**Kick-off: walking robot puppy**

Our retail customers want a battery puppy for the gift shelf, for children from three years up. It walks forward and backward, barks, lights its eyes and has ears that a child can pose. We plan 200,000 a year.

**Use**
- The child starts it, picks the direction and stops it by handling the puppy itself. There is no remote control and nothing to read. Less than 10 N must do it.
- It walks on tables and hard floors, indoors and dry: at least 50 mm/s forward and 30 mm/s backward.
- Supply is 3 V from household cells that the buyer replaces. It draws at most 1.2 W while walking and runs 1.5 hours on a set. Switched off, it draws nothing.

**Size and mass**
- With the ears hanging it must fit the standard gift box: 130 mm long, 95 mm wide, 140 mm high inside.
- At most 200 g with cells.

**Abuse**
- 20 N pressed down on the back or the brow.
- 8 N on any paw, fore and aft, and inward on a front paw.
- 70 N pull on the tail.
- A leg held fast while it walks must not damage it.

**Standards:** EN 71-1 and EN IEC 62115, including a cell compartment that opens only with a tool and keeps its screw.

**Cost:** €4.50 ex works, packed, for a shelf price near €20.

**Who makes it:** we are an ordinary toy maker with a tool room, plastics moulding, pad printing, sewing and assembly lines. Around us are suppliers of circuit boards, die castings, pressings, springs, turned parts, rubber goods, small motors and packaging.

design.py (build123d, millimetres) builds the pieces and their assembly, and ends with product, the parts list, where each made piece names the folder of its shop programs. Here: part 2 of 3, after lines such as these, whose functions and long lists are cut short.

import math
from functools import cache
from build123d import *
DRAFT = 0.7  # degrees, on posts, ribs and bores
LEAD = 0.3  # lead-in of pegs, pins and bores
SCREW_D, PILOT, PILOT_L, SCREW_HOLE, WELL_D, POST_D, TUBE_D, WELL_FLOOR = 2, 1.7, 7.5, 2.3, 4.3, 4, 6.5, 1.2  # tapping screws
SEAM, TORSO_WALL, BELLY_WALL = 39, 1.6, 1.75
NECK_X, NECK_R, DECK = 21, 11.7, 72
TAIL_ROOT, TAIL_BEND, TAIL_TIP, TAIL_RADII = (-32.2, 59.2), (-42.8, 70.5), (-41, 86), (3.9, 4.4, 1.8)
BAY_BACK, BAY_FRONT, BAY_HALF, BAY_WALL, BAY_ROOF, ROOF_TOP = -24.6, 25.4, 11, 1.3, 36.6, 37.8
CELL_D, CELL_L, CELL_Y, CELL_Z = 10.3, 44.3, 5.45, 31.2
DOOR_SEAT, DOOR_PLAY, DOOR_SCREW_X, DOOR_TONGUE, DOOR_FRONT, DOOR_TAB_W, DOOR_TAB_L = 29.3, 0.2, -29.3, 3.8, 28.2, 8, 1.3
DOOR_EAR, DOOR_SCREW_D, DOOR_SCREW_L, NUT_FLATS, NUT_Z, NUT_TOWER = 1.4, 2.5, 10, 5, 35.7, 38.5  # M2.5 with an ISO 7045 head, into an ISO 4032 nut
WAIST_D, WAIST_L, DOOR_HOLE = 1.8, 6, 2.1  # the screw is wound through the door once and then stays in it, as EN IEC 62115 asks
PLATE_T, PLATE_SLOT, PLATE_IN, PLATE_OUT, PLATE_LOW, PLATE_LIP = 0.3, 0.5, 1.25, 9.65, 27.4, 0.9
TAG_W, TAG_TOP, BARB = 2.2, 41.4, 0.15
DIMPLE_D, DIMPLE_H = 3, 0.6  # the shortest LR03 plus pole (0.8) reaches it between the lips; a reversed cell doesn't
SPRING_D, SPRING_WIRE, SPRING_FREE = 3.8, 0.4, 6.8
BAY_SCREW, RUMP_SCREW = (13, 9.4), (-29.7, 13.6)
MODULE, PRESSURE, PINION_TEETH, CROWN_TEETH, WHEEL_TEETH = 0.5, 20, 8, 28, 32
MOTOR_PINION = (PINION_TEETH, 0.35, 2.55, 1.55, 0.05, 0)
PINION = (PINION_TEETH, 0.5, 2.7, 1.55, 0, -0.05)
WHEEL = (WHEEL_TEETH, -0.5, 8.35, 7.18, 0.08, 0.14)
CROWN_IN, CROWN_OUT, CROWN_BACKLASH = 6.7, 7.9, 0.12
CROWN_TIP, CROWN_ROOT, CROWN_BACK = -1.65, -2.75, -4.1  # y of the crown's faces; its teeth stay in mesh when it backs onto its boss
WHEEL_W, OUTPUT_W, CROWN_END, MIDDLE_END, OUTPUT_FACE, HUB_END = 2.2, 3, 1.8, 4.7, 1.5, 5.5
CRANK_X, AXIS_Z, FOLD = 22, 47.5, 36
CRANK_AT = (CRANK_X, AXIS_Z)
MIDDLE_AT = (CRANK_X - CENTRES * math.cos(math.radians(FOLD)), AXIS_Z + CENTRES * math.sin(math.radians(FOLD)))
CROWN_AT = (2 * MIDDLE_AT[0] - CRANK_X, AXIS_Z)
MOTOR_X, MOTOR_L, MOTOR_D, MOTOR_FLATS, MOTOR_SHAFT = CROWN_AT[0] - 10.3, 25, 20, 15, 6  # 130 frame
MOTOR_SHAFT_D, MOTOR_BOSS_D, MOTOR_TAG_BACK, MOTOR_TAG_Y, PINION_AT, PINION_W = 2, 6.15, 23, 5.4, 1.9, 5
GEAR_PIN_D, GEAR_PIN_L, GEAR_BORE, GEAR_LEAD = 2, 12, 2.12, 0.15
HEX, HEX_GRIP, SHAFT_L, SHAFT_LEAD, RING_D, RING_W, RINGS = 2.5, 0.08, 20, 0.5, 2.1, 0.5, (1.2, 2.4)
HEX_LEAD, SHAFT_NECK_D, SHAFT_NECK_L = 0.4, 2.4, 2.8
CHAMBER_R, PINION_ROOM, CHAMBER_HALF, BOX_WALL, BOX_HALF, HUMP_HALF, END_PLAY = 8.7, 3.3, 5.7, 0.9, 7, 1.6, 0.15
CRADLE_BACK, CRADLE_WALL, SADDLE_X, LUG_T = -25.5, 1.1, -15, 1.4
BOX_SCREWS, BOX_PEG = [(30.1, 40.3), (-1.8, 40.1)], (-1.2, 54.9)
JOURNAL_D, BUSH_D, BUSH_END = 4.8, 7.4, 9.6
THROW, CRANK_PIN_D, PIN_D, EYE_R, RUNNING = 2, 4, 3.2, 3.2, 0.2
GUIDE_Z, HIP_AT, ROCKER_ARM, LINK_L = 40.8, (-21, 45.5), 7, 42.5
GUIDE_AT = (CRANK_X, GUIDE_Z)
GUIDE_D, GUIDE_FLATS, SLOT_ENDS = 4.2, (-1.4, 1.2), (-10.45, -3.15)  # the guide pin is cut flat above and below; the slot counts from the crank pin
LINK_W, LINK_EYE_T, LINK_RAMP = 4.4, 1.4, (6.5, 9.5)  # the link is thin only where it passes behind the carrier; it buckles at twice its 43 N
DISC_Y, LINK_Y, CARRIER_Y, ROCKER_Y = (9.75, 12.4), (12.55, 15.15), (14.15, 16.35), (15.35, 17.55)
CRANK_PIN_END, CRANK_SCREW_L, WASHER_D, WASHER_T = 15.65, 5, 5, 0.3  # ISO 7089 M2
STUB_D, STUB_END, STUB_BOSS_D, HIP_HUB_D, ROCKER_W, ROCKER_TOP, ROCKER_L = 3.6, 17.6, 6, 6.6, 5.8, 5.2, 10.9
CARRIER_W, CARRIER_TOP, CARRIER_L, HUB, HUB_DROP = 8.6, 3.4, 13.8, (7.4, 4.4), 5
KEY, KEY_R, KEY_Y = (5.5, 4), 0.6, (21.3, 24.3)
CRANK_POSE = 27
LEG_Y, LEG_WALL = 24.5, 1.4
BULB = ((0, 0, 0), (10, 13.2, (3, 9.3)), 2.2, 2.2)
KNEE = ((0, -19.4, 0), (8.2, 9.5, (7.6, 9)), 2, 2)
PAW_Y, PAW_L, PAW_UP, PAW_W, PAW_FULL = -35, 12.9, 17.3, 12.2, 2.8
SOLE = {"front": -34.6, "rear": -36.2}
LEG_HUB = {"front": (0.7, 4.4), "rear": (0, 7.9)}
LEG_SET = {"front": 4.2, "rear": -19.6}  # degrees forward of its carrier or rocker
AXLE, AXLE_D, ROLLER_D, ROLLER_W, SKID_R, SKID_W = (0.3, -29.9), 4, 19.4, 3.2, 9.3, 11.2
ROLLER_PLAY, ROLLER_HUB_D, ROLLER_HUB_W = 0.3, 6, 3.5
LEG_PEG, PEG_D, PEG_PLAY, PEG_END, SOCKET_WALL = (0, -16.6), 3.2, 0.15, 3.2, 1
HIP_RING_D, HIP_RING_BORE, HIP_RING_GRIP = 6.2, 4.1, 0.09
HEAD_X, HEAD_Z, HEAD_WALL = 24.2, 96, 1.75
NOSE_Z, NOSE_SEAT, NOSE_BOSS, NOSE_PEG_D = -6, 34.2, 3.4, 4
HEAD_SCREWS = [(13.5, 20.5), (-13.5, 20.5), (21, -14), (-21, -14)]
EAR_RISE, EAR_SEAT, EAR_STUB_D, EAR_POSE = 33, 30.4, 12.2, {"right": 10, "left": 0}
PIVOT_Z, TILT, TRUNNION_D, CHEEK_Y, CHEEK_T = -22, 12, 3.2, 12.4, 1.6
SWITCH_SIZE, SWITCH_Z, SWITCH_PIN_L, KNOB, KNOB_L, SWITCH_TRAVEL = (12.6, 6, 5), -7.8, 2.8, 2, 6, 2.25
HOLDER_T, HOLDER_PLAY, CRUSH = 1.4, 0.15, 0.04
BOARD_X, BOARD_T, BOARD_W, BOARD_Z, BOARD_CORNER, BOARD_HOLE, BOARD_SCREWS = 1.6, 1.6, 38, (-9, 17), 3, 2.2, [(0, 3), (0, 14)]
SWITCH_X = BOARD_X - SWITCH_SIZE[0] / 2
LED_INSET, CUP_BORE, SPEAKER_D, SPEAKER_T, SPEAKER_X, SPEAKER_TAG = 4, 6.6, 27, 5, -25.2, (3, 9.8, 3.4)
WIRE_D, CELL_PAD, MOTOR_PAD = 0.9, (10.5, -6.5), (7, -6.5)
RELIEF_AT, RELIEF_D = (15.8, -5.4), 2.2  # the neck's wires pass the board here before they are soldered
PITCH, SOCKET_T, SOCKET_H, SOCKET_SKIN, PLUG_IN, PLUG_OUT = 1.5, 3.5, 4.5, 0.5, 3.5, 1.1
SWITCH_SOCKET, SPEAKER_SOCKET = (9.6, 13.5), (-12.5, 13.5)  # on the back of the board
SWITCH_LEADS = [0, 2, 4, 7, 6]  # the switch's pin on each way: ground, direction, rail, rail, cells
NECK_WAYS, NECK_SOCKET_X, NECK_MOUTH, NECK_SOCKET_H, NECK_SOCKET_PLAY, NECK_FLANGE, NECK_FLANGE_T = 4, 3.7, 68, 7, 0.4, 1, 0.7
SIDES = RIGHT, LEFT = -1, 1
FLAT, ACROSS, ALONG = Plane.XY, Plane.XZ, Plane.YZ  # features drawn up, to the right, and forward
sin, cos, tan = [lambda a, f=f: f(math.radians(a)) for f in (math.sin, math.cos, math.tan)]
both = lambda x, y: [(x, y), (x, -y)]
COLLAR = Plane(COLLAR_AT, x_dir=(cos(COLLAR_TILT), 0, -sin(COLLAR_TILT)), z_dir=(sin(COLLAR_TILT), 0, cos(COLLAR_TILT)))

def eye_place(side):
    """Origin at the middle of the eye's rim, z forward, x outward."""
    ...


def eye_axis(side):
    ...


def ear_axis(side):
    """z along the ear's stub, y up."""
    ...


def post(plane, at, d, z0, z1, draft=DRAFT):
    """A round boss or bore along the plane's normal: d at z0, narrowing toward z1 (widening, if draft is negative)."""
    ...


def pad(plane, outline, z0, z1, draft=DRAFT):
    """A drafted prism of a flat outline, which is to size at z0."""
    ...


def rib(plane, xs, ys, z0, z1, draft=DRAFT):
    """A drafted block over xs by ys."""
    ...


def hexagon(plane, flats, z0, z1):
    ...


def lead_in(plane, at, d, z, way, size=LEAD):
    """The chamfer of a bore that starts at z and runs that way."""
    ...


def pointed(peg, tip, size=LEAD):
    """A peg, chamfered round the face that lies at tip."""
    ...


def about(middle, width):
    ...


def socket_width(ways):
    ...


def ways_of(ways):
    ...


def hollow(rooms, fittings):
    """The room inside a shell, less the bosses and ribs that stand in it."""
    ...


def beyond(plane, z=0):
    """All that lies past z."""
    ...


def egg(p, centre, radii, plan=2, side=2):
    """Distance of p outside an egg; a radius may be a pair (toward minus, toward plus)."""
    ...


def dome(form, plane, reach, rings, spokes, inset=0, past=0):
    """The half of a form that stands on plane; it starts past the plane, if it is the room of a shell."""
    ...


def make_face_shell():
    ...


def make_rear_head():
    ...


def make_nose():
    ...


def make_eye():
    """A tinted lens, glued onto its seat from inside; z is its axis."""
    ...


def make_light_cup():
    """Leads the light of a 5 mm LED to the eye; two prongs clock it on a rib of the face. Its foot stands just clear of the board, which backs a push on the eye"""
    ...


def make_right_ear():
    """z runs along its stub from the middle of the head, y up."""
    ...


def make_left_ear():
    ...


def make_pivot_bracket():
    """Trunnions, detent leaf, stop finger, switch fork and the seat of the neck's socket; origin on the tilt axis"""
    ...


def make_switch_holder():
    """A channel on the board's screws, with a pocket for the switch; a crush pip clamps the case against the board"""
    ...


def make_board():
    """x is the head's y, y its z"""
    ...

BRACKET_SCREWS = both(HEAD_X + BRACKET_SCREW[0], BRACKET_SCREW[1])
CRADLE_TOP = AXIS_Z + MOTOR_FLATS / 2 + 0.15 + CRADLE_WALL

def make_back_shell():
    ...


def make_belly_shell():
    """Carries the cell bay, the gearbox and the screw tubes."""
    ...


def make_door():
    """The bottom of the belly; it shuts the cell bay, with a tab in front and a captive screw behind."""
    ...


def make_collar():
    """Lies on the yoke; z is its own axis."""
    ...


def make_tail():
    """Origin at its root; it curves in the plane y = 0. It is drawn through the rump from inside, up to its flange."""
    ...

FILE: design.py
def contact_outline(bridge):
    """Flat blank, y up from the cells' axis; the barbs bite into the slot."""
    low, top = PLATE_LOW - CELL_Z, BAY_ROOF - CELL_Z
    x0, x1 = (-PLATE_OUT if bridge else PLATE_IN) + 0.15, PLATE_OUT - 0.15
    edge = lambda x, way: [(x, -1.2), (x + way * (0.15 + BARB), -1.2), (x + way * (0.15 + BARB), -0.7), (x, 0.6)]
    tag = [(x1, top)] if bridge else [(x1, TAG_TOP - CELL_Z), (x1 - TAG_W, TAG_TOP - CELL_Z), (x1 - TAG_W, top)]
    return [(x0, low), (x1, low), *edge(x1, 1), *tag, (x0, top), *edge(x0, -1)[::-1]]


TAG_HOLE, TAG_HOLE_D = (PLATE_OUT - 0.15 - TAG_W / 2, TAG_TOP - CELL_Z - 1.2), 1
DIMPLE_AT = (-CELL_Y, 0)


def dimple(z):
    """The face of the plus contact's dimple that rises from z."""
    return post(FLAT, DIMPLE_AT, DIMPLE_D + 2 * DIMPLE_H, z, z + DIMPLE_H, 45)


def make_minus_terminal():
    """Carries a spring; its solder tag passes the bay's roof"""
    with BuildPart() as plate:
        with BuildSketch():
            Polygon(*contact_outline(False), align=None)
            with Locations(TAG_HOLE):
                Circle(TAG_HOLE_D / 2, mode=Mode.SUBTRACT)
        extrude(amount=PLATE_T)
    return plate.part


def make_plus_terminal():
    """The other hand of the minus terminal, with a dimple"""
    with BuildPart() as plate:
        add(mirror(make_minus_terminal(), Plane.YZ, mode=Mode.PRIVATE))
        add(dimple(PLATE_T))
        add(dimple(0), mode=Mode.SUBTRACT)
    return plate.part


def make_bridge():
    """Joins the two cells in series"""
    with BuildPart() as plate:
        with BuildSketch():
            Polygon(*contact_outline(True), align=None)
        extrude(amount=PLATE_T)
        add(dimple(PLATE_T))
        add(dimple(0), mode=Mode.SUBTRACT)
    return plate.part


SPRING_FITTED = BAY_FRONT - BAY_BACK - 2 * PLATE_T - DIMPLE_H - CELL_L


def make_cell_spring():
    with BuildPart() as spring:
        with BuildSketch():
            Circle(SPRING_D / 2)
            Circle(SPRING_D / 2 - SPRING_WIRE, mode=Mode.SUBTRACT)
        extrude(amount=SPRING_FITTED)
    return spring.part


# ================================================================ gearbox
def half_tooth(form, r):
    """Half the angle, in degrees, of an involute tooth at radius r."""
    teeth, shift, _, _, thinning, _ = form
    pitch_r = MODULE * teeth / 2
    involute = lambda a: math.tan(a) - a
    thick = MODULE * (math.pi / 2 + 2 * shift * tan(PRESSURE)) - thinning
    return math.degrees(thick / 2 / pitch_r + involute(math.radians(PRESSURE)) - involute(math.acos(min(pitch_r * cos(PRESSURE) / r, 1))))


@cache
def gear_outline(form):
    teeth, _, tip, root, _, gain = form
    base = MODULE * teeth / 2 * cos(PRESSURE)
    at = lambda k, r, way: Vector(r, 0).rotate(Axis.Z, 360 * k / teeth + way * (half_tooth(form, r) + (r == root) * math.degrees(gain / root)))
    edges = []
    for k in range(teeth):
        for way in (1, -1):
            edges.append(Edge.make_line(at(k, root, way), at(k, base, way)))
            edges.append(Edge.make_spline([at(k, base + (tip - base) * (i / 4) ** 2, way) for i in range(5)]))
        edges += [Edge.make_line(at(k, tip, -1), at(k, tip, 1)), Edge.make_line(at(k, root, 1), at(k + 1, root, -1))]
    return Face(Wire(edges))


def crown_tooth_section(r):
    """At each radius the crown's tooth is the rack that the pinion rolls on there."""
    rolling = r * PINION_TEETH / CROWN_TEETH
    slope = math.tan(math.acos(MODULE * PINION_TEETH / 2 * cos(PRESSURE) / rolling))
    thick = rolling * math.radians(360 / PINION_TEETH - 2 * half_tooth(MOTOR_PINION, rolling)) - CROWN_BACKLASH
    half = lambda z: thick / 2 - (z + rolling) * slope
    return Wire.make_polygon([(r, way * half(z), z) for way, z in ((1, CROWN_ROOT), (1, CROWN_TIP), (-1, CROWN_TIP), (-1, CROWN_ROOT))])


def make_crown_gear():
    with BuildPart() as gear:
        add(post(FLAT, (0, 0), 2 * CROWN_OUT + 0.4, CROWN_BACK, CROWN_ROOT, 0))
        with PolarLocations(0, CROWN_TEETH):
            add(Solid.make_loft([crown_tooth_section(r) for r in (CROWN_IN, CROWN_OUT)], ruled=True))
        extrude(FLAT.offset(CROWN_ROOT) * gear_outline(PINION), amount=CROWN_END - CROWN_ROOT, dir=(0, 0, 1))
        add([post(FLAT, (0, 0), GEAR_BORE, CROWN_BACK, CROWN_END, 0), lead_in(FLAT, (0, 0), GEAR_BORE, CROWN_END, -1, GEAR_LEAD)], mode=Mode.SUBTRACT)
    return gear.part


def make_middle_gear():
    with BuildPart() as gear:
        extrude(gear_outline(WHEEL), amount=WHEEL_W / 2, both=True)
        extrude(gear_outline(PINION), amount=MIDDLE_END, dir=(0, 0, 1))
        add([post(FLAT, (0, 0), GEAR_BORE, -WHEEL_W, MIDDLE_END, 0), lead_in(FLAT, (0, 0), GEAR_BORE, MIDDLE_END, -1, GEAR_LEAD)], mode=Mode.SUBTRACT)
    return gear.part


def hexagon_lead_in(z):
    return lead_in(FLAT, (0, 0), HEX - HEX_GRIP, z, 1, HEX_LEAD)


def make_output_gear():
    """Its hub lies against the left crank's journal."""
    with BuildPart() as gear:
        extrude(FLAT.offset(OUTPUT_FACE) * gear_outline(WHEEL), amount=OUTPUT_W, dir=(0, 0, 1))
        add(post(FLAT, (0, 0), 6, OUTPUT_FACE + OUTPUT_W, HUB_END))
        add([hexagon(FLAT, HEX - HEX_GRIP, OUTPUT_FACE, HUB_END), hexagon_lead_in(OUTPUT_FACE)], mode=Mode.SUBTRACT)
    return gear.part


def make_motor_pinion():
    """z runs from its closed end, on which the motor's shaft stops."""
    bore = MOTOR_SHAFT_D - 0.05
    with BuildPart() as gear:
        extrude(gear_outline(MOTOR_PINION), amount=PINION_W, dir=(0, 0, 1))
        add([post(FLAT, (0, 0), bore, PINION_W, PINION_AT + PINION_W - MOTOR_SHAFT, 0), lead_in(FLAT, (0, 0), bore, PINION_W, -1, GEAR_LEAD)], mode=Mode.SUBTRACT)
    return gear.part


def make_crank_shaft():
    """Hexagon bar; the cranks are pressed over the lead-ins to the floors of their sockets and settle into the rings. The middle gear passes the neck."""
    with BuildPart() as shaft:
        with BuildSketch():
            RegularPolygon(HEX / 2, 6, major_radius=False)
        extrude(amount=SHAFT_L / 2, both=True)
        with BuildSketch(Plane.XZ):
            Polygon((RING_D / 2, SHAFT_L / 2), (RING_D / 2 + SHAFT_LEAD, SHAFT_L / 2 - SHAFT_LEAD), (RING_D / 2 + SHAFT_LEAD, SHAFT_L / 2), align=None)
            with Locations(*[(RING_D / 2, SHAFT_L / 2 - ring) for ring in RINGS]):
                Rectangle(1, RING_W, align=(Align.MIN, Align.MAX))
            mirror(about=Plane.XZ)
            with Locations((SHAFT_NECK_D / 2, 0)):
                Rectangle(1, SHAFT_NECK_L, align=(Align.MIN, Align.CENTER))
        revolve(axis=Axis.Z, mode=Mode.SUBTRACT)
    return shaft.part


def make_crank():
    """z outward; the pin lies on x, and a screw in its end keeps link and carrier on."""
    with BuildPart() as crank:
        add(post(FLAT, (0, 0), JOURNAL_D, DISC_Y[0], HUB_END, 0))
        with BuildSketch(FLAT.offset(DISC_Y[0])):
            Circle(THROW + CRANK_PIN_D / 2 + 0.2)
        extrude(amount=DISC_Y[1] - DISC_Y[0])
        add(post(FLAT, (THROW, 0), CRANK_PIN_D, DISC_Y[1], CRANK_PIN_END, 0))
        chamfer(crank.edges().group_by(Axis.Z)[0] + crank.edges().group_by(Axis.Z)[-1], LEAD)
        add([hexagon(FLAT, HEX - HEX_GRIP, HUB_END, SHAFT_L / 2), hexagon_lead_in(HUB_END)], mode=Mode.SUBTRACT)
        add(post(FLAT, (THROW, 0), PILOT, CRANK_PIN_END, CRANK_PIN_END + WASHER_T - CRANK_SCREW_L - 0.5), mode=Mode.SUBTRACT)
    return crank.part


def chamber_outline(grow):
    r = CHAMBER_R + grow
    with BuildSketch() as outline:
        with Locations(CROWN_AT, CRANK_AT):
            Circle(r)
        with Locations((MIDDLE_AT[0], AXIS_Z + 0.55)):
            Rectangle(CRANK_X - CROWN_AT[0], 2 * r - 1.1)
        with Locations(MIDDLE_AT):
            Circle(PINION_ROOM + grow)
    return outline.sketch


def cradle(grow, x0, x1):
    """The right half of the room for the motor, or of a wall round it."""
    can = post(ALONG, (0, AXIS_Z), MOTOR_D + 0.2 + 2 * grow, x0 - 1, x1 + 1, 0)
    return can & rib(ACROSS, (x0, x1), about(AXIS_Z, MOTOR_FLATS + 0.3 + 2 * grow), 0, 14, DRAFT)


def gearbox_room(grow=0):
    """Gear chamber and hump of the right half."""
    return [pad(ACROSS, chamber_outline(grow), 0, CHAMBER_HALF + grow * (BOX_HALF - CHAMBER_HALF) / BOX_WALL),
            post(ACROSS, MIDDLE_AT, 2 * (CHAMBER_R + grow), 0, HUMP_HALF + grow)]


@cache
def gearbox_half(side):
    """Drawn as the right half; y is 0 at the joint."""
    motor_back, wall_front = MOTOR_X - MOTOR_L - 0.1, MOTOR_X + 1.6
    ends = {LEFT: (CROWN_END, MIDDLE_END), RIGHT: (-CROWN_BACK, WHEEL_W / 2)}[side]
    with BuildPart() as half:
        add(gearbox_room(BOX_WALL))
        add(cradle(CRADLE_WALL, CRADLE_BACK, wall_front))
        add(rib(ACROSS, (motor_back - 1.1, CRADLE_BACK + 1), (2 * AXIS_Z - CRADLE_TOP, AXIS_Z - 5.4), 0, 5.5, DRAFT))  # behind the motor
        add([post(ACROSS, at, POST_D, BOX_HALF, 0, -DRAFT) for at in BOX_SCREWS] + [post(ACROSS, BOX_PEG, POST_D, 0, 4)])
        add(rib(ACROSS, (MOTOR_X + 1, BOX_PEG[0] + 1.2), (BOX_SCREWS[1][1], BOX_PEG[1]), 0, BOX_HALF - 0.5))
        add(post(ACROSS, CRANK_AT, BUSH_D, BUSH_END, CHAMBER_HALF, -DRAFT))
        add(rib(ACROSS, (BAY_SCREW[0] - 3.2, CRANK_X - 3), (SEAM - 0.02, SEAM + LUG_T + 0.02), CHAMBER_HALF, BAY_SCREW[1] + 2.6))  # lug
        low, high = [GUIDE_Z + flat for flat in GUIDE_FLATS]
        add(rib(ACROSS, (CRANK_X - 3.6, CRANK_X + 2.6), (low - 0.1, high + 0.05), CARRIER_Y[0] - END_PLAY, CHAMBER_HALF, -DRAFT))
        pin = pointed(post(ACROSS, GUIDE_AT, GUIDE_D, LINK_Y[0], CARRIER_Y[1] - 0.1, 0), (CRANK_X, -20, GUIDE_Z))
        add(pin & rib(ACROSS, about(CRANK_X, 2 * GUIDE_D), (low, high), 0, 20, 0))  # guide pin
        add(post(ACROSS, HIP_AT, STUB_BOSS_D, CARRIER_Y[0] - END_PLAY, 8, -DRAFT))
        add(pointed(post(ACROSS, HIP_AT, STUB_D, 9, STUB_END, 0), (HIP_AT[0], -20, HIP_AT[1])))
        add(gearbox_room(), mode=Mode.SUBTRACT)
        add(cradle(0, motor_back, MOTOR_X + 0.05), mode=Mode.SUBTRACT)
        add([post(ACROSS, at, POST_D + 0.2, end + END_PLAY, CHAMBER_HALF + 0.5, -DRAFT) for at, end in zip((CROWN_AT, MIDDLE_AT), ends)])
        if side == RIGHT:
            add(post(ACROSS, CROWN_AT, 2 * CROWN_OUT + 1, 0, -CROWN_BACK + END_PLAY), mode=Mode.SUBTRACT)  # the crown passes the long boss
        add(post(ALONG, (0, AXIS_Z), MOTOR_BOSS_D + 0.1, MOTOR_X - 1, MOTOR_X + 3, 0), mode=Mode.SUBTRACT)
        add([post(ACROSS, at, GEAR_PIN_D + 0.04, 0, GEAR_PIN_L / 2 + (side == LEFT) * 0.1, 0) for at in (CROWN_AT, MIDDLE_AT)], mode=Mode.SUBTRACT)
        add([lead_in(ACROSS, at, GEAR_PIN_D + 0.04, end + END_PLAY, 1, GEAR_LEAD) for at, end in zip((CROWN_AT, MIDDLE_AT), ends)], mode=Mode.SUBTRACT)
        add(post(ACROSS, CRANK_AT, JOURNAL_D + RUNNING, BUSH_END, 0, -DRAFT), mode=Mode.SUBTRACT)
        add(post(ACROSS, HIP_AT, 2.8, 0, CARRIER_Y[0] - 1.6), mode=Mode.SUBTRACT)
        with BuildSketch(FLAT.offset(SEAM - 0.1)):  # the shell's screw passes the lug
            with Locations((BAY_SCREW[0], -BAY_SCREW[1] - 2)):
                SlotCenterToCenter(4, SCREW_HOLE, rotation=90)
        extrude(amount=LUG_T + 0.2, mode=Mode.SUBTRACT)
        add([post(ACROSS, at, SCREW_HOLE + 0.1 if side == RIGHT else PILOT, 0, BOX_HALF) for at in BOX_SCREWS], mode=Mode.SUBTRACT)
        if side == RIGHT:
            add(post(ACROSS, BOX_SCREWS[1], WELL_D - 0.2, BOX_HALF, 14, -DRAFT), mode=Mode.SUBTRACT)
            add(post(ACROSS, BOX_PEG, 1.7, 0, -2, 2))
        else:
            add(post(ACROSS, BOX_PEG, 1.8, 0, 2.6, 0), mode=Mode.SUBTRACT)
    return half.part


def make_right_gearbox():
    return gearbox_half(RIGHT)


def make_left_gearbox():
    return mirror(gearbox_half(LEFT), Plane.XZ)


# ================================================================ linkage (y up, z outward)
def key(at, z0, z1, play=0, turn=0):
    """The oblong spigot that carries a leg, or its socket."""
    with BuildPart() as spigot:
        with BuildSketch(FLAT.offset(z0)):
            with Locations(at):
                RectangleRounded(KEY[0] + play, KEY[1] + play, KEY_R, rotation=turn)
        extrude(amount=z1 - z0)
    return spigot.part


def make_link():
    with BuildPart() as link:
        with BuildSketch(FLAT.offset(LINK_Y[0])) as outline:
            Rectangle(LINK_L, LINK_W, align=(Align.MIN, Align.CENTER))
            with Locations((0, 0), (LINK_L, 0)):
                Circle(EYE_R)
            fillet(outline.vertices().filter_by(lambda v: abs(abs(v.Y) - LINK_W / 2) < 0.01), 2)
            Circle((CRANK_PIN_D + RUNNING) / 2, mode=Mode.SUBTRACT)
            with Locations((LINK_L, 0)):
                Circle((PIN_D + RUNNING) / 2, mode=Mode.SUBTRACT)
        extrude(amount=LINK_Y[1] - LINK_Y[0])
        with BuildSketch(ACROSS):
            thin = LINK_Y[0] + LINK_EYE_T
            Polygon((-EYE_R - 1, thin), (LINK_RAMP[0], thin), (LINK_RAMP[1], LINK_Y[1]), (-EYE_R - 1, LINK_Y[1]), align=None)
        extrude(amount=LINK_W, both=True, mode=Mode.SUBTRACT)
    return link.part


def carrier_slot():
    with BuildPart() as slot:
        with BuildSketch(FLAT.offset(CARRIER_Y[0])):
            with Locations((0, sum(SLOT_ENDS) / 2)):
                RectangleRounded(GUIDE_D + RUNNING, SLOT_ENDS[1] - SLOT_ENDS[0], 0.8)
            Circle((CRANK_PIN_D + RUNNING) / 2)
        extrude(amount=CARRIER_Y[1] - CARRIER_Y[0])
    return slot.part


def make_carrier():
    """Its eye rides on the crank pin, its slot on the guide pin."""
    with BuildPart() as carrier:
        with BuildSketch(FLAT.offset(CARRIER_Y[0])):
            with Locations((0, (CARRIER_TOP - CARRIER_L) / 2)):
                SlotOverall(CARRIER_L + CARRIER_TOP, CARRIER_W, rotation=90)
        extrude(amount=CARRIER_Y[1] - CARRIER_Y[0])
        with BuildSketch(FLAT.offset(CARRIER_Y[1])):
            with Locations((0, -HUB_DROP)):
                RectangleRounded(*HUB, 0.8)
        extrude(amount=KEY_Y[0] - CARRIER_Y[1], taper=DRAFT)
        add(key((0, -HUB_DROP), *KEY_Y))
        chamfer(carrier.edges().group_by(Axis.Z)[-1], 0.2)
        add(carrier_slot(), mode=Mode.SUBTRACT)
        add(post(FLAT, (0, 0), WASHER_D + 0.3, CRANK_PIN_END - 0.1, CARRIER_Y[1], 0), mode=Mode.SUBTRACT)
        add(post(FLAT, (0, -HUB_DROP), PILOT, KEY_Y[1], CARRIER_Y[1] + 1), mode=Mode.SUBTRACT)
    return carrier.part


def make_rocker():
    """Its tail is set outward, to pass the link."""
    with BuildPart() as rocker:
        with BuildSketch(FLAT.offset(CARRIER_Y[0])):
            with Locations((0, (ROCKER_TOP - ROCKER_W / 2) / 2)):
                SlotOverall(ROCKER_TOP + ROCKER_W / 2, ROCKER_W, rotation=90)
            Circle(HIP_HUB_D / 2)
        extrude(amount=CARRIER_Y[1] - CARRIER_Y[0])
        with BuildSketch(FLAT.offset(ROCKER_Y[0])):
            with Locations((0, (ROCKER_W / 2 - ROCKER_L) / 2)):
                SlotOverall(ROCKER_L + ROCKER_W / 2, ROCKER_W, rotation=90)
        extrude(amount=ROCKER_Y[1] - ROCKER_Y[0])
        add(post(FLAT, (0, 0), HIP_HUB_D, CARRIER_Y[1], KEY_Y[0]))
        add(key((0, 0), *KEY_Y))
        chamfer(rocker.edges().group_by(Axis.Z)[-1], 0.2)
        add(post(FLAT, (0, -ROCKER_ARM), PIN_D, ROCKER_Y[0], LINK_Y[0], 0))
        chamfer(rocker.edges().group_by(Axis.Z)[0], LEAD)
        add(post(FLAT, (0, 0), STUB_D + RUNNING, CARRIER_Y[0], STUB_END + 0.2, 0), mode=Mode.SUBTRACT)
        add(post(FLAT, (0, 0), PILOT, KEY_Y[1], STUB_END), mode=Mode.SUBTRACT)
    return rocker.part


# ================================================================ legs
OUTER, INNER = 1, -1
HIP_SCREW_SEAT = KEY_Y[1] - LEG_Y + WELL_FLOOR


@cache
def leg_skin(end, half, inset=0, past=0):
    """Bulb, knee and paw of a right leg on one side of the seam; the front paw has a round skid under its sole."""
    less = lambda radii: tuple(tuple(v - inset for v in r) if isinstance(r, tuple) else r - inset for r in radii)
    on = lambda x, y: Plane((x, y, 0), x_dir=(half, 0, 0), z_dir=(0, 0, half))
    lobe = lambda form, at, reach: dome(form, on(*at), reach, 10, 28, past=past)
    bulb, knee, side = less(BULB[1]), less(KNEE[1]), half == OUTER
    knee = (knee[0], (knee[1], knee[1] - 1.2 * inset), knee[2])  # a web is left across the waist
    paw, skid = less((PAW_L, PAW_W, PAW_UP)), less((SKID_R, SKID_R, SKID_W))
    sole = Plane((0, SOLE[end] + inset, 0), x_dir=(1, 0, 0), z_dir=(0, -1, half * tan(1)))
    with BuildPart() as leg:
        add(lobe(lambda p: egg((p[0], p[2], p[1]), (0, 0, PAW_Y), paw, PAW_FULL), (0, PAW_Y + 3), (paw[0], paw[2], paw[1])))
        add(beyond(sole), mode=Mode.SUBTRACT)
        add(lobe(lambda p: egg(p, KNEE[0], knee), KNEE[0][:2], (knee[0], knee[1][1], knee[2][side])))
        add(lobe(lambda p: egg(p, BULB[0], bulb, BULB[2], BULB[3] if side else 3.6), BULB[0][:2], (*bulb[:2], bulb[2][side])))
        if end == "front":
            add(lobe(lambda p: egg(p, (*AXLE, 0), skid), AXLE, skid) & beyond(sole, -1))
    return leg.part


def roller_slot():
    return post(FLAT, AXLE, ROLLER_D + 0.8, -ROLLER_W / 2 - 0.3, ROLLER_W / 2 + 0.3, 0)


def paw_seat(end):
    """Where the shells' screw bosses meet."""
    return -ROLLER_W / 2 - 0.3 if end == "front" else 0


@cache
def outer_shell(end):
    seat = paw_seat(end)
    with BuildPart() as inside:
        for at, bore, mouth_z in ((LEG_PEG, PEG_D + PEG_PLAY, 0), (LEG_HUB[end], HIP_RING_D - HIP_RING_GRIP, HIP_SCREW_SEAT + 0.2)):
            add(post(FLAT, at, bore + 2 * SOCKET_WALL, mouth_z, 11, -DRAFT))
            add(post(FLAT, at, bore, mouth_z, 11), mode=Mode.SUBTRACT)
        add(post(FLAT, AXLE, AXLE_D + (1.4 if seat else 0), -seat, 13, -DRAFT))
    with BuildPart() as shell:
        add(leg_skin(end, OUTER))
        add(hollow(leg_skin(end, OUTER, LEG_WALL, 1), inside), mode=Mode.SUBTRACT)
        if seat:
            add(roller_slot(), mode=Mode.SUBTRACT)
            add(post(FLAT, AXLE, AXLE_D, -seat, seat, 0))  # the roller turns on the screw boss
            chamfer(shell.edges().group_by(Axis.Z)[0], 0.3)
        add(post(FLAT, AXLE, PILOT, seat, 9), mode=Mode.SUBTRACT)
    return shell.part


@cache
def inner_shell(end):
    """The outer shell is pressed on over a ring round the hip screw, so that the push runs straight into the hub; a loose peg clocks it."""
    seat = paw_seat(end)
    peg = post(FLAT, LEG_PEG, PEG_D - 2 * PEG_END * tan(DRAFT), PEG_END, -9, -DRAFT)
    with BuildPart() as inside:
        add(peg)
        add([post(FLAT, AXLE, TUBE_D, seat, -13, -DRAFT), post(FLAT, LEG_HUB[end], 8.6, 0, -4, -DRAFT)])
    with BuildPart() as shell:
        add(leg_skin(end, INNER))
        add(hollow(leg_skin(end, INNER, LEG_WALL, 1), inside), mode=Mode.SUBTRACT)
        add([post(FLAT, LEG_HUB[end], 8.2, KEY_Y[0] - LEG_Y + 0.1, -0.5, -DRAFT), post(FLAT, LEG_HUB[end], 7, 0, HIP_SCREW_SEAT)])  # hub
        if seat:
            add(roller_slot(), mode=Mode.SUBTRACT)
        add([peg & beyond(FLAT), post(FLAT, LEG_HUB[end], HIP_RING_D, HIP_SCREW_SEAT, PEG_END)])
        chamfer(shell.edges().group_by(Axis.Z)[-1], LEAD)
        add(post(FLAT, LEG_HUB[end], HIP_RING_BORE, HIP_SCREW_SEAT, PEG_END, -DRAFT), mode=Mode.SUBTRACT)
        add(post(FLAT, AXLE, WELL_D, seat - WELL_FLOOR, -15, -DRAFT), mode=Mode.SUBTRACT)
        add(key(LEG_HUB[end], -6, KEY_Y[1] - LEG_Y, 0.15, -LEG_SET[end]), mode=Mode.SUBTRACT)
        add([post(FLAT, at, SCREW_HOLE, 2, -5, 0) for at in (AXLE, LEG_HUB[end])], mode=Mode.SUBTRACT)
    return shell.part


def make_front_right_outer():
    return outer_shell("front")


def make_front_right_inner():
    return inner_shell("front")


def make_rear_right_outer():
    return outer_shell("rear")


def make_rear_right_inner():
    return inner_shell("rear")


def make_front_left_outer():
    return mirror(outer_shell("front"), Plane.YZ)


def make_front_left_inner():
    return mirror(inner_shell("front"), Plane.YZ)


def make_rear_left_outer():
    return mirror(outer_shell("rear"), Plane.YZ)


def make_rear_left_inner():
    return mirror(inner_shell("rear"), Plane.YZ)


def make_roller():
    """Hard and slippery, it runs free on the paw's screw boss and drags with a twentieth of its load, so that the rear paws can push and pull the dog along."""
    with BuildPart() as roller:
        Cylinder(ROLLER_D / 2, ROLLER_W)
        fillet(roller.edges().filter_by(GeomType.CIRCLE), 1)
        Cylinder(ROLLER_HUB_D / 2, ROLLER_HUB_W)  # only the hub touches the shells
        Cylinder((AXLE_D + ROLLER_PLAY) / 2, ROLLER_HUB_W, mode=Mode.SUBTRACT)
    return roller.part


# ================================================================ bought parts
def make_motor():
    """130 frame; z along the shaft from the front face, y toward the tags."""
    with BuildPart() as motor:
        with BuildSketch():
            Circle(MOTOR_D / 2)
            Rectangle(MOTOR_D, MOTOR_FLATS, mode=Mode.INTERSECT)
        extrude(amount=-MOTOR_L)
        add([post(FLAT, (0, 0), MOTOR_BOSS_D, 0, 1.6, 0), post(FLAT, (0, 0), 10, -MOTOR_L, -MOTOR_L - 2, 0)])
        add([rib(FLAT, about(side * MOTOR_TAG_Y, 1.6), about(MOTOR_FLATS / 2, 3), -MOTOR_TAG_BACK, -MOTOR_TAG_BACK - 0.3, 0) for side in SIDES])
        add(post(FLAT, (0, 0), MOTOR_SHAFT_D + 0.06, 2, -MOTOR_L - 1, 0), mode=Mode.SUBTRACT)
    return motor.part


def make_rotor():
    with BuildPart() as rotor:
        add(post(FLAT, (0, 0), MOTOR_SHAFT_D, -MOTOR_L - 0.9, MOTOR_SHAFT, 0))
        chamfer(rotor.edges().sort_by(Axis.Z)[-1], 0.2)
    return rotor.part


SWITCH_PINS = [(x, y) for y in (-1.25, 1.25) for x in (-4, -2, 0, 4)]


def make_switch():
    """Two poles, three positions; origin where the knob leaves the case."""
    length, width, height = SWITCH_SIZE
    with BuildPart() as switch:
        Box(length, width, height, align=(Align.CENTER, Align.CENTER, Align.MIN))
        add([rib(FLAT, about(x, 0.7), about(y, 0.4), height, height + SWITCH_PIN_L, 0) for x, y in SWITCH_PINS])
        add(rib(FLAT, about(0, KNOB + 2 * SWITCH_TRAVEL), about(0, KNOB + 0.1), 0, 2.05, 0), mode=Mode.SUBTRACT)
    return switch.part


def make_switch_slider():
    with BuildPart() as slider:
        add(rib(FLAT, about(0, KNOB), about(0, KNOB), 2, -KNOB_L, 0))
    return slider.part


def make_speaker():
    """z runs from its rim to its magnet."""
    r = SPEAKER_D / 2
    with BuildPart() as speaker:
        with BuildSketch(Plane.XZ):
            Polygon((0, 0.9), (5, 1.4), (r - 1.5, 0.5), (r - 1.5, 0), (r, 0), (r, 2.2), (7, 3), (7, SPEAKER_T), (0, SPEAKER_T), align=None)
        revolve(axis=Axis.Z)
        add([rib(FLAT, about(side * SPEAKER_TAG[0], 2.4), about(SPEAKER_TAG[1], 2.4), 2, SPEAKER_TAG[2], 0) for side in SIDES])
    return speaker.part


def plug_nose(ways, grip=0):
    """What a plug puts into its socket, which grips it endwise; the key lets it in one way only."""
    thick = SOCKET_T - 2 * SOCKET_SKIN
    with BuildPart() as nose:
        add(rib(FLAT, about(0, socket_width(ways) - 2 * SOCKET_SKIN + grip), about(0, thick), 0, -PLUG_IN, 0))
        add(rib(FLAT, about(0, PITCH), (0, SOCKET_T / 2), 0, -PLUG_IN, 0))
    return nose.part


def make_plug(ways):
    """Origin at the mouth of its socket, z outward."""
    with BuildPart() as plug:
        add([plug_nose(ways, CRUSH), rib(FLAT, about(0, socket_width(ways)), about(0, SOCKET_T), 0, PLUG_OUT, 0)])
    return plug.part


def make_socket(ways, height=SOCKET_H, flanges=()):
    """Origin at its mouth, z outward; a socket on wires has flanges, by which a wall holds it."""
    with BuildPart() as socket:
        add(rib(FLAT, about(0, socket_width(ways)), about(0, SOCKET_T), 0, -height, 0))
        for z in flanges:
            add(rib(FLAT, about(0, socket_width(ways) + 2 * NECK_FLANGE), about(0, SOCKET_T), z, z - NECK_FLANGE_T, 0))
        add(plug_nose(ways), mode=Mode.SUBTRACT)
    return socket.part


def make_screw(d, length, head_d, head_h, point):
    """A pan head screw with a cross recess; point is the length of its tip's taper."""
    with BuildPart() as screw:
        with BuildSketch(Plane.XZ):
            with BuildLine():
                Polyline((0, head_h), (0, -length), (max(d / 2 - point, 0.2), -length), (d / 2, point - length), (d / 2, 0), (head_d / 2, 0), (head_d / 2, head_h * 0.5))
                TangentArc((head_d / 2, head_h * 0.5), (head_d * 0.3, head_h), tangent=(0, 1))
                Line((head_d * 0.3, head_h), (0, head_h))
            make_face()
        revolve(axis=Axis.Z)
        with BuildSketch(FLAT.offset(head_h)):
            Rectangle(head_d * 0.5, 0.5)
            Rectangle(0.5, head_d * 0.5)
        extrude(amount=-head_h * 0.6, mode=Mode.SUBTRACT)
    return screw.part


def make_door_screw():
    """Captive: only its end is threaded."""
    with BuildPart() as screw:
        add(make_screw(DOOR_SCREW_D, DOOR_SCREW_L, 5, 2.1, 0.3))
        add(post(FLAT, (0, 0), DOOR_SCREW_D + 1, 0, -WAIST_L, 0), mode=Mode.SUBTRACT)
        add(post(FLAT, (0, 0), WAIST_D, 0, -WAIST_L, 0))
    return screw.part


def make_nut():
    """ISO 4032 M2.5"""
    with BuildPart() as nut:
        add(hexagon(FLAT, NUT_FLATS, 0, 2))
        add(post(FLAT, (0, 0), DOOR_SCREW_D, 0, 2, 0), mode=Mode.SUBTRACT)
    return nut.part


def make_washer():
    """ISO 7089 M2"""
    with BuildPart() as washer:
        with BuildSketch():
            Circle(WASHER_D / 2)
            Circle(SCREW_D / 2 + 0.1, mode=Mode.SUBTRACT)
        extrude(amount=WASHER_T)
    return washer.part


def make_gear_pin():
    """ISO 2338"""
    with BuildPart() as pin:
        add(post(FLAT, (0, 0), GEAR_PIN_D, 0, GEAR_PIN_L, 0))
        chamfer(pin.edges().filter_by(GeomType.CIRCLE), 0.2)
    return pin.part

def make_cell():
    """IEC LR03; z runs from its minus end."""
    with BuildPart() as cell:
        add(post(FLAT, (0, 0), CELL_D, 0, CELL_L - 1.2, 0))
        chamfer(cell.edges().filter_by(GeomType.CIRCLE), 0.4)
        add(post(FLAT, (0, 0), 3.7, CELL_L - 1.2, CELL_L, 0))
    return cell.part


# ================================================================ where the moving pieces stand (x, z; angles count from x toward z)
polar = lambda start, length, angle: (start[0] + length * cos(angle), start[1] + length * sin(angle))
bearing = lambda a, b: math.degrees(math.atan2(b[1] - a[1], b[0] - a[0]))
CRANK_TURN = 180 + CRANK_POSE


def crank_pin(side):
    return polar(CRANK_AT, -side * THROW, CRANK_TURN)


def rocker_pin(side):
    span = math.dist(HIP_AT, crank_pin(side))
    opening = math.degrees(math.acos((ROCKER_ARM ** 2 + span ** 2 - LINK_L ** 2) / (2 * ROCKER_ARM * span)))
    return polar(HIP_AT, ROCKER_ARM, bearing(HIP_AT, crank_pin(side)) - opening)


def swing(end, side):
    """How far a carrier or rocker points forward of straight down."""
    return 90 + (bearing(crank_pin(side), GUIDE_AT) if end == "front" else bearing(HIP_AT, rocker_pin(side)))


def sideways(side, at, turn=0, out=0):
    """The place of a piece that is drawn with y up and z outward."""
    return Pos(at[0], side * out, at[1]) * Rot(0, -turn, 0) * Plane((0, 0, 0), x_dir=(-side, 0, 0), z_dir=(0, side, 0)).location


def in_leg(end, side, at=(0, 0), z=0):
    hub = polar(crank_pin(side), HUB_DROP, swing(end, side) - 90) if end == "front" else HIP_AT
    return sideways(side, hub, swing(end, side) + LEG_SET[end], LEG_Y) * Pos(side * (LEG_HUB[end][0] - at[0]), at[1] - LEG_HUB[end][1], z)


def in_mesh(turn, direction):
    """The turn of a pinion that lies in that direction from a wheel."""
    return direction - (180 - WHEEL_TEETH * (direction - turn - 180)) / PINION_TEETH


def facing(at, z_dir, x_dir=(0, 1, 0)):
    return Plane(at, x_dir=x_dir, z_dir=z_dir).location


if __name__ == "__main__":
    FRONT, REAR, UP, DOWN, TO_LEFT, TO_RIGHT = (1, 0, 0), (-1, 0, 0), (0, 0, 1), (0, 0, -1), (0, 1, 0), (0, -1, 0)
    LEGS = [(end, side) for end in ("front", "rear") for side in SIDES]
    head, motor = Pos(HEAD_X, 0, HEAD_Z), facing((MOTOR_X, 0, AXIS_Z), FRONT)
    middle_turn = in_mesh(CRANK_TURN, 180 - FOLD)
    crown_turn = in_mesh(middle_turn, 180 + FOLD)
    pinion_turn = 180 / PINION_TEETH + crown_turn * CROWN_TEETH / PINION_TEETH
    ear = lambda side, name: head * ear_axis(side).location * Rot(0, 0, -side * EAR_POSE[name])
    crank_screw, short_screw, screw, long_screw = [make_screw(SCREW_D, length, 3.8, 1.66, 1.6) for length in (CRANK_SCREW_L, 6, 8, 12)]
    eye, cup, crank, link, carrier, rocker, roller = make_eye(), make_light_cup(), make_crank(), make_link(), make_carrier(), make_rocker(), make_roller()
    washer, spring, cell, gear_pin = make_washer(), make_cell_spring(), make_cell(), make_gear_pin()
    spring_feet = [facing((BAY_FRONT - PLATE_T, -CELL_Y, CELL_Z), REAR), facing((BAY_BACK + PLATE_T, CELL_Y, CELL_Z), FRONT)]
    neck_mouth = facing((HEAD_X + NECK_SOCKET_X, 0, NECK_MOUTH), DOWN)
    switch_mouth, speaker_mouth = [head * facing((BOARD_X - SOCKET_H, *at), REAR) for at in (SWITCH_SOCKET, SPEAKER_SOCKET)]

    assembly = Compound(children=[
        Location() * make_belly_shell(),  # Belly shell-1
        Location() * make_back_shell(),  # Back shell-1
        Location() * make_door(),  # Cell door-1
        COLLAR.location * make_collar(),  # Collar-1
        Pos(TAIL_ROOT[0], 0, TAIL_ROOT[1]) * make_tail(),  # Tail-1
        Pos(HEAD_X, 0, HEAD_Z + PIVOT_Z) * make_pivot_bracket(),  # Pivot bracket-1
        *[facing((x, y, DECK - TORSO_WALL), DOWN) * screw for x, y in BRACKET_SCREWS],  # Bracket screw
        neck_mouth * make_socket(NECK_WAYS, NECK_SOCKET_H, (NECK_MOUTH - DECK, NECK_MOUTH - HEAD_Z - PIVOT_Z - 0.05)),  # Neck socket-1
        neck_mouth * make_plug(NECK_WAYS),  # Neck plug-1
        *[facing((x, y, SEAM - WELL_FLOOR), DOWN) * screw for x, y in both(*BAY_SCREW) + both(*RUMP_SCREW)],  # Torso screw
        facing((DOOR_SCREW_X, 0, DOOR_SEAT - DOOR_EAR), DOWN) * make_door_screw(),  # Door screw-1
        facing((DOOR_SCREW_X, 0, NUT_Z), UP) * make_nut(),  # Door nut-1
        facing((BAY_FRONT, 0, CELL_Z), REAR, TO_RIGHT) * make_minus_terminal(),  # Minus terminal-1
        facing((BAY_FRONT, 0, CELL_Z), REAR, TO_RIGHT) * make_plus_terminal(),  # Plus terminal-1
        facing((BAY_BACK, 0, CELL_Z), FRONT) * make_bridge(),  # Bridge contact-1
        *[foot * spring for foot in spring_feet],  # Cell spring
        *[foot * Pos(0, 0, SPRING_FITTED) * cell for foot in spring_feet],  # Cell
        Location() * make_right_gearbox(),  # Right gearbox half-1
        Location() * make_left_gearbox(),  # Left gearbox half-1
        *[sideways(RIGHT, at, out=BOX_HALF) * long_screw for at in BOX_SCREWS],  # Gearbox screw
        *[sideways(LEFT, at, out=-GEAR_PIN_L / 2) * gear_pin for at in (CROWN_AT, MIDDLE_AT)],  # Gear pin
        motor * make_motor(),  # Motor-1
        motor * make_rotor(),  # Motor rotor-1
        motor * Pos(0, 0, PINION_AT + PINION_W) * Rot(0, 0, pinion_turn) * Rot(180, 0, 0) * make_motor_pinion(),  # Motor pinion-1
        sideways(LEFT, CROWN_AT, crown_turn) * make_crown_gear(),  # Crown gear-1
        sideways(LEFT, MIDDLE_AT, middle_turn) * make_middle_gear(),  # Middle gear-1
        sideways(LEFT, CRANK_AT, CRANK_TURN) * make_output_gear(),  # Output gear-1
        sideways(LEFT, CRANK_AT, CRANK_TURN) * make_crank_shaft(),  # Crank shaft-1
        *[sideways(side, CRANK_AT, CRANK_TURN) * crank for side in SIDES],  # Crank
        *[sideways(side, crank_pin(side), bearing(crank_pin(side), rocker_pin(side)) + 90 + 90 * side) * link for side in SIDES],  # Side link
        *[sideways(side, crank_pin(side), swing("front", side)) * carrier for side in SIDES],  # Leg carrier
        *[sideways(side, crank_pin(side), out=CRANK_PIN_END) * washer for side in SIDES],  # Crank washer
        *[sideways(side, crank_pin(side), out=CRANK_PIN_END + WASHER_T) * crank_screw for side in SIDES],  # Crank screw
        *[sideways(side, HIP_AT, swing("rear", side)) * rocker for side in SIDES],  # Rocker
        in_leg("front", RIGHT) * make_front_right_inner(),  # Front right inner shell-1
        in_leg("front", RIGHT) * make_front_right_outer(),  # Front right outer shell-1
        in_leg("front", LEFT) * make_front_left_inner(),  # Front left inner shell-1
        in_leg("front", LEFT) * make_front_left_outer(),  # Front left outer shell-1
        in_leg("rear", RIGHT) * make_rear_right_inner(),  # Rear right inner shell-1
        in_leg("rear", RIGHT) * make_rear_right_outer(),  # Rear right outer shell-1
        in_leg("rear", LEFT) * make_rear_left_inner(),  # Rear left inner shell-1
        in_leg("rear", LEFT) * make_rear_left_outer(),  # Rear left outer shell-1
        *[in_leg("front", side, AXLE) * roller for side in SIDES],  # Paw roller
        *[in_leg(end, side, LEG_HUB[end], HIP_SCREW_SEAT) * short_screw for end, side in LEGS],  # Hip screw
        *[in_leg(end, side, AXLE, paw_seat(end) - WELL_FLOOR) * Rot(180, 0, 0) * screw for end, side in LEGS],  # Paw screw
        head * make_face_shell(),  # Face shell-1
        head * make_rear_head(),  # Rear head shell-1
        head * make_nose(),  # Nose-1
        head * facing((NOSE_SEAT - NOSE_BOSS, 0, NOSE_Z), REAR) * short_screw,  # Nose screw-1
        *[head * eye_axis(side).location * eye for side in SIDES],  # Eye
        *[head * eye_place(side).location * cup for side in SIDES],  # Light cup
        ear(RIGHT, "right") * make_right_ear(),  # Right ear-1
        ear(LEFT, "left") * make_left_ear(),  # Left ear-1
        head * facing((BOARD_X, 0, 0), FRONT) * make_board(),  # Control board-1
        switch_mouth * make_socket(len(SWITCH_LEADS)),  # Switch socket-1
        switch_mouth * make_plug(len(SWITCH_LEADS)),  # Switch plug-1
        speaker_mouth * make_socket(2),  # Speaker socket-1
        speaker_mouth * make_plug(2),  # Speaker plug-1
        head * make_switch_holder(),  # Switch holder-1
        head * Pos(SWITCH_X, 0, SWITCH_Z) * make_switch(),  # Mode switch-1
        head * Pos(SWITCH_X, 0, SWITCH_Z) * make_switch_slider(),  # Switch slider-1
        *[head * facing((BOARD_X - HOLDER_T, y, z), REAR) * screw for y, z in BOARD_SCREWS],  # Board screw
        head * facing((SPEAKER_X, 0, 0), FRONT) * make_speaker(),  # Speaker-1
        *[head * facing((-WELL_FLOOR, y, z), REAR) * screw for y, z in HEAD_SCREWS],  # Head screw
    ])

    WHITE, BLUE, NATURAL, GREY = "#f2f0f4 plastic", "#12aede plastic", "#ece8dc plastic", "#b9b6b8 plastic"
    made = lambda name, material, finish: (name, {"folder": name.lower().replace(" ", "_"), "material": material, "finish": finish})
    copies = lambda name, count: [f"{name}-{k + 1}" for k in range(count)]
    shell = lambda end, side, half: f"{end.capitalize()} {NAME[side]} {half} shell"
    across = lambda at, y=0: [at[0], y, at[1]]
    NAME, NUMBER = {RIGHT: "right", LEFT: "left"}, {RIGHT: 1, LEFT: 2}
    MOTOR, SWITCH = "DC motor 130 frame 3 V 1 W, 5600 rpm, 7 ohm, 6 mm knurled shaft", "slide switch 2P3T 12 V 1 A, 6 mm knob"
    put = lambda names, way, travel: {"put": [names] if isinstance(names, str) else names, "from": list(way), "travel": travel}
    first = lambda *names: {"put": list(names)}

    def leg_steps(end, side):
        out, k = (0, side, 0), LEGS.index((end, side)) + 1
        inner, outer = shell(end, side, "inner") + "-1", shell(end, side, "outer") + "-1"
        wheel = [{"group": outer, "steps": [first(outer), put(f"Paw roller-{k}", (0, -side, 0), 10)]}] if end == "front" else []
        return [put(inner, out, 20), put(f"Hip screw-{k}", out, 12), *wheel, put("@" * bool(wheel) + outer, out, 20), put(f"Paw screw-{k}", (0, -side, 0), 17)]

    def wire(colour, *points):
        return {"d": WIRE_D, "finish": f"{colour} plastic", "through": [[body, list(at + Vector(HEAD_X, 0, HEAD_Z) * (body == "head")), list(way)] for body, at, way in [(b, Vector(p), w) for b, p, w in points]]}

    def head_lead(y, pad):
        """From the neck's socket, in a slack bow, through the relief hole, and back into its pad from behind."""
        side, lane = math.copysign(1, y), WIRE_D * (0.5 if abs(y) > PITCH else -0.5)
        hole = (side * RELIEF_AT[0], RELIEF_AT[1] + lane)
        return [("torso", (HEAD_X + NECK_SOCKET_X, y, NECK_MOUTH + NECK_SOCKET_H), UP), ("head", (8 + 3 * lane, y + side * 7, hole[1] - 5), (0, side, 1)),
                ("head", (BOARD_X + BOARD_T, *hole), REAR), ("head", (BOARD_X, *hole), REAR),
                ("head", (BOARD_X - abs(hole[0] - side * pad[0]) / 2 - 0.5, (hole[0] + side * pad[0]) / 2, hole[1]), (0, -side, 0)), ("head", (BOARD_X, side * pad[0], pad[1]), FRONT)]

    def at_neck_plug(y):
        return "torso", (HEAD_X + NECK_SOCKET_X, y, NECK_MOUTH - PLUG_OUT), UP

    def at_board_plug(socket, y):
        return "head", (BOARD_X - SOCKET_H - PLUG_OUT, socket[0] + y, socket[1]), FRONT

    def cell_wire(y):
        """It lies in a loop in the neck, so that the plug goes in while the torso is open."""
        side, tag_y, tag_z = math.copysign(1, y), TAG_HOLE[0], CELL_Z + TAG_HOLE[1]
        return [("torso", (BAY_FRONT, side * tag_y, tag_z), FRONT), ("torso", (29.3, side * tag_y, 44.5), UP), ("torso", (29, side * 8, 52.5), UP), ("torso", (18.5, side * 8.3, 60.5), REAR),
                ("torso", (14.5, side * 5.2, 62.8), (0, -side, 0.7)), ("torso", (18.5, side * 2.5, 64.6), FRONT), ("torso", (24.5, y, 63.6), FRONT), at_neck_plug(y)]

    def motor_wire(y):
        side = math.copysign(1, y)
        return [("torso", (MOTOR_X - MOTOR_TAG_BACK, side * MOTOR_TAG_Y, 56), (1, side * 2, 0.2)), ("torso", (-23, side * 9.2, 56), FRONT), ("torso", (-2, side * 10.5, 54.8), FRONT),
                ("torso", (13, side * 12.7, 53.5), FRONT), ("torso", (21.5, side * 7.5, 58), (0.6, -side * 0.7, 0.3)), at_neck_plug(y)]

    def switch_wire(pin, way_y):
        x, y = SWITCH_PINS[pin]
        return [("head", (SWITCH_X + x, y, SWITCH_Z + SWITCH_SIZE[2] + SWITCH_PIN_L), (-1, 0, 0.7)), ("head", (-12.5 + way_y / 2, 4 + way_y, 8.5), (0, 0.8, 1)), at_board_plug(SWITCH_SOCKET, way_y)]

    def speaker_wire(y):
        """Long enough to be plugged in while the rear shell lies beside the face."""
        return [("head", (SPEAKER_X + SPEAKER_TAG[2], math.copysign(SPEAKER_TAG[0], y), SPEAKER_TAG[1]), FRONT), ("head", (-16.5 + y, y - 5, 3), (0, -0.6, -1)),
                ("head", (-15 + y, -13, -3), TO_RIGHT), ("head", (-13 + y, y - 19, 5), UP), at_board_plug(SPEAKER_SOCKET, y)]

    black, blue, yellow, red = ways_of(NECK_WAYS)

    product = {
        "name": "Walking robot puppy",
        "yearly": 200000,
        "pieces": dict([
            *[made(name, "ABS", WHITE) for name in ("Belly shell", "Back shell", "Cell door", "Face shell", "Rear head shell", "Light cup", "Switch holder")],
            *[made(shell(end, side, half), "ABS", BLUE) for end, side in LEGS for half in ("inner", "outer")],
            made("Collar", "ABS", BLUE),
            *[made(name, "TPE", BLUE) for name in ("Right ear", "Left ear", "Tail")],
            made("Paw roller", "acetal (POM)", BLUE),
            made("Nose", "ABS", "black plastic"),
            made("Eye", "PS", "#17141a plastic"),
            *[made(name, "acetal (POM)", GREY) for name in ("Right gearbox half", "Left gearbox half")],
            *[made(name, "acetal (POM)", NATURAL) for name in ("Motor pinion", "Middle gear", "Side link", "Leg carrier", "Pivot bracket")],
            *[made(name, "PA6", NATURAL) for name in ("Crown gear", "Output gear", "Crank", "Rocker")],
            made("Crank shaft", "free-cutting steel 11SMnPb30", "zinc steel"),
            *[made(name, "brass C260", "nickel") for name in ("Minus terminal", "Plus terminal", "Bridge contact")],
            made("Cell spring", "spring steel", "nickel"),
            made("Control board", "FR4", "green plastic"),
            *[(f"{name} screw", {"bought": "TAPPING 2x6"}) for name in ("Hip", "Nose")],
            *[(f"{name} screw", {"bought": "TAPPING 2x8"}) for name in ("Bracket", "Torso", "Paw", "Board", "Head")],
            ("Crank screw", {"bought": "TAPPING 2x5"}),
            ("Crank washer", {"bought": "ISO7089 M2"}),
            ("Gearbox screw", {"bought": "TAPPING 2x12"}),
            ("Door screw", {"bought": "captive pan head screw M2.5x10, waist 1.8 x 6", "finish": "zinc steel", "material": "steel", "grams": 0.5,
                            "threads": [{"male": True, "d": DOOR_SCREW_D, "pitch": 0.45, "from": [0, 0, -WAIST_L], "to": [0, 0, -DOOR_SCREW_L]}]}),
            ("Door nut", {"bought": "ISO4032 M2.5"}),
            ("Gear pin", {"bought": "ISO2338 2x12"}),
            ("Cell", {"bought": "CELL AAA", "grams": 11.5}),
            ("Motor", {"bought": MOTOR, "finish": "zinc steel", "material": "steel", "grams": 16.2}),
            ("Motor rotor", {"bought": MOTOR, "finish": "steel", "material": "steel", "grams": 0.8}),
            ("Mode switch", {"bought": SWITCH, "finish": "nickel", "material": "steel", "grams": 0.9}),
            ("Switch slider", {"bought": SWITCH, "finish": "black plastic", "material": "acetal (POM)", "grams": 0.1}),
            ("Speaker", {"bought": "speaker 27 mm 16 ohm 0.5 W", "finish": "zinc steel", "material": "steel", "grams": 5}),
            *[(f"{name} {part}", {"bought": f"{kind} 1.5 pitch {ways} way 1 A", "finish": NATURAL, "material": "PA6", "grams": 0.1})
              for name, ways, socket in (("Neck", NECK_WAYS, "panel socket"), ("Switch", len(SWITCH_LEADS), "board socket"), ("Speaker", 2, "board socket"))
              for part, kind in (("socket", socket), ("plug", "crimp plug"))],
        ]),
        "bodies": {
            "torso": [],
            "crank": ["Crank shaft-1", "Output gear-1", *copies("Crank", 2), *copies("Crank washer", 2), *copies("Crank screw", 2)],
            "middle gear": ["Middle gear-1"],
            "crown gear": ["Crown gear-1"],
            "rotor": ["Motor rotor-1", "Motor pinion-1"],
            **{f"{NAME[side]} link": [f"Side link-{NUMBER[side]}"] for side in SIDES},
            **{f"{end} {NAME[side]} leg": [f"{'Leg carrier' if end == 'front' else 'Rocker'}-{NUMBER[side]}", shell(end, side, "inner") + "-1", shell(end, side, "outer") + "-1", f"Hip screw-{k + 1}", f"Paw screw-{k + 1}"]
               for k, (end, side) in enumerate(LEGS)},
            **{f"{NAME[side]} roller": [f"Paw roller-{NUMBER[side]}"] for side in SIDES},
            "head": ["Face shell-1", "Rear head shell-1", "Nose-1", "Nose screw-1", *copies("Eye", 2), *copies("Light cup", 2), "Control board-1", "Switch holder-1", "Mode switch-1",
                     *copies("Board screw", 2), "Speaker-1", *copies("Head screw", 4), "Switch socket-1", "Switch plug-1", "Speaker socket-1", "Speaker plug-1"],
            "slider": ["Switch slider-1"],
            "right ear": ["Right ear-1"],
            "left ear": ["Left ear-1"],
        },
        "joins": [
            ["Motor pinion-1", "Motor rotor-1", "press"],
            *[[name, "Crank shaft-1", "press"] for name in ("Output gear-1", *copies("Crank", 2))],
            *[[shell(end, side, "inner") + "-1", shell(end, side, "outer") + "-1", "press"] for end, side in LEGS],
            *[[name, "Belly shell-1", "press"] for name in ("Minus terminal-1", "Plus terminal-1", "Bridge contact-1")],  # by their barbs
            ["Cell spring-1", "Minus terminal-1", "solder"],
            ["Cell spring-2", "Bridge contact-1", "solder"],
            ["Collar-1", "Back shell-1", "glue"],
            *[[f"Eye-{k}", other, "glue"] for k in (1, 2) for other in ("Face shell-1", f"Light cup-{k}")],
            ["Tail-1", "Back shell-1", "snap"],
            ["Speaker-1", "Rear head shell-1", "glue"],
            *[[f"{name} socket-1", "Control board-1", "solder"] for name in ("Switch", "Speaker")],
            *[[f"{name} plug-1", f"{name} socket-1", "press"] for name in ("Neck", "Switch", "Speaker")],
        ],
        "joints": [
            {"name": "crank", "type": "hinge", "on": "torso", "moves": "crank", "at": across(CRANK_AT), "axis": TO_RIGHT},
            {"name": "middle gear", "type": "hinge", "on": "torso", "moves": "middle gear", "at": across(MIDDLE_AT), "axis": TO_RIGHT},
            {"name": "crown gear", "type": "hinge", "on": "torso", "moves": "crown gear", "at": across(CROWN_AT), "axis": TO_RIGHT},
            {"name": "rotor", "type": "hinge", "on": "torso", "moves": "rotor", "at": [MOTOR_X, 0, AXIS_Z], "axis": FRONT},
            *[joint for side in SIDES for joint in (
                {"name": f"front {NAME[side]} hip", "type": "hinge", "on": "crank", "moves": f"front {NAME[side]} leg", "at": across(crank_pin(side), side * sum(CARRIER_Y) / 2), "axis": TO_RIGHT},
                {"name": f"{NAME[side]} link", "type": "hinge", "on": "crank", "moves": f"{NAME[side]} link", "at": across(crank_pin(side), side * sum(LINK_Y) / 2), "axis": TO_RIGHT},
                {"name": f"rear {NAME[side]} hip", "type": "hinge", "on": "torso", "moves": f"rear {NAME[side]} leg", "at": across(HIP_AT, side * sum(CARRIER_Y) / 2), "axis": TO_RIGHT},
                {"name": f"{NAME[side]} roller", "type": "hinge", "on": f"front {NAME[side]} leg", "moves": f"{NAME[side]} roller", "at": list(in_leg("front", side, AXLE).position), "axis": TO_RIGHT},
                {"name": f"{NAME[side]} ear", "type": "hinge", "on": "head", "moves": f"{NAME[side]} ear", "at": list(head.position + ear_axis(side).z_dir * EAR_SEAT), "axis": list(ear_axis(side).z_dir),
                 "holds_by": [f"{NAME[side].capitalize()} ear-1", "Face shell-1"]})],
            {"name": "head tilt", "type": "hinge", "on": "torso", "moves": "head", "at": [HEAD_X, 0, HEAD_Z + PIVOT_Z], "axis": TO_LEFT, "range": [-TILT, TILT], "holds_by": ["Pivot bracket-1", "Face shell-1"]},  # the leaf's nub in one of three notches
            {"name": "switch", "type": "slide", "on": "head", "moves": "slider", "at": [HEAD_X + SWITCH_X, 0, HEAD_Z + SWITCH_Z], "axis": FRONT, "range": [-SWITCH_TRAVEL, SWITCH_TRAVEL]},
        ],
        "stops": [{"joint": "head tilt", "at": way * TILT, "between": ["Face shell-1", "Pivot bracket-1"]} for way in (-1, 1)]
        + [{"joint": "switch", "at": way * SWITCH_TRAVEL, "between": ["Switch slider-1", "Mode switch-1"]} for way in (-1, 1)],
        "loops": [closed for side in SIDES for closed in (
            {"between": [f"front {NAME[side]} leg", "torso"], "type": "slot", "at": across(GUIDE_AT, side * sum(CARRIER_Y) / 2), "axis": TO_RIGHT, "along": across(polar((0, 0), 1, swing("front", side) - 90))},
            {"between": [f"{NAME[side]} link", f"rear {NAME[side]} leg"], "at": across(rocker_pin(side), side * sum(LINK_Y) / 2), "axis": TO_RIGHT})],
        "couples": [
            {"follows": "middle gear", "drive": "crank", "ratio": -WHEEL_TEETH / PINION_TEETH, "between": ["Middle gear-1", "Output gear-1"]},
            {"follows": "crown gear", "drive": "middle gear", "ratio": -WHEEL_TEETH / PINION_TEETH, "between": ["Crown gear-1", "Middle gear-1"]},
            {"follows": "rotor", "drive": "crown gear", "ratio": CROWN_TEETH / PINION_TEETH, "between": ["Motor pinion-1", "Crown gear-1"]},
        ],
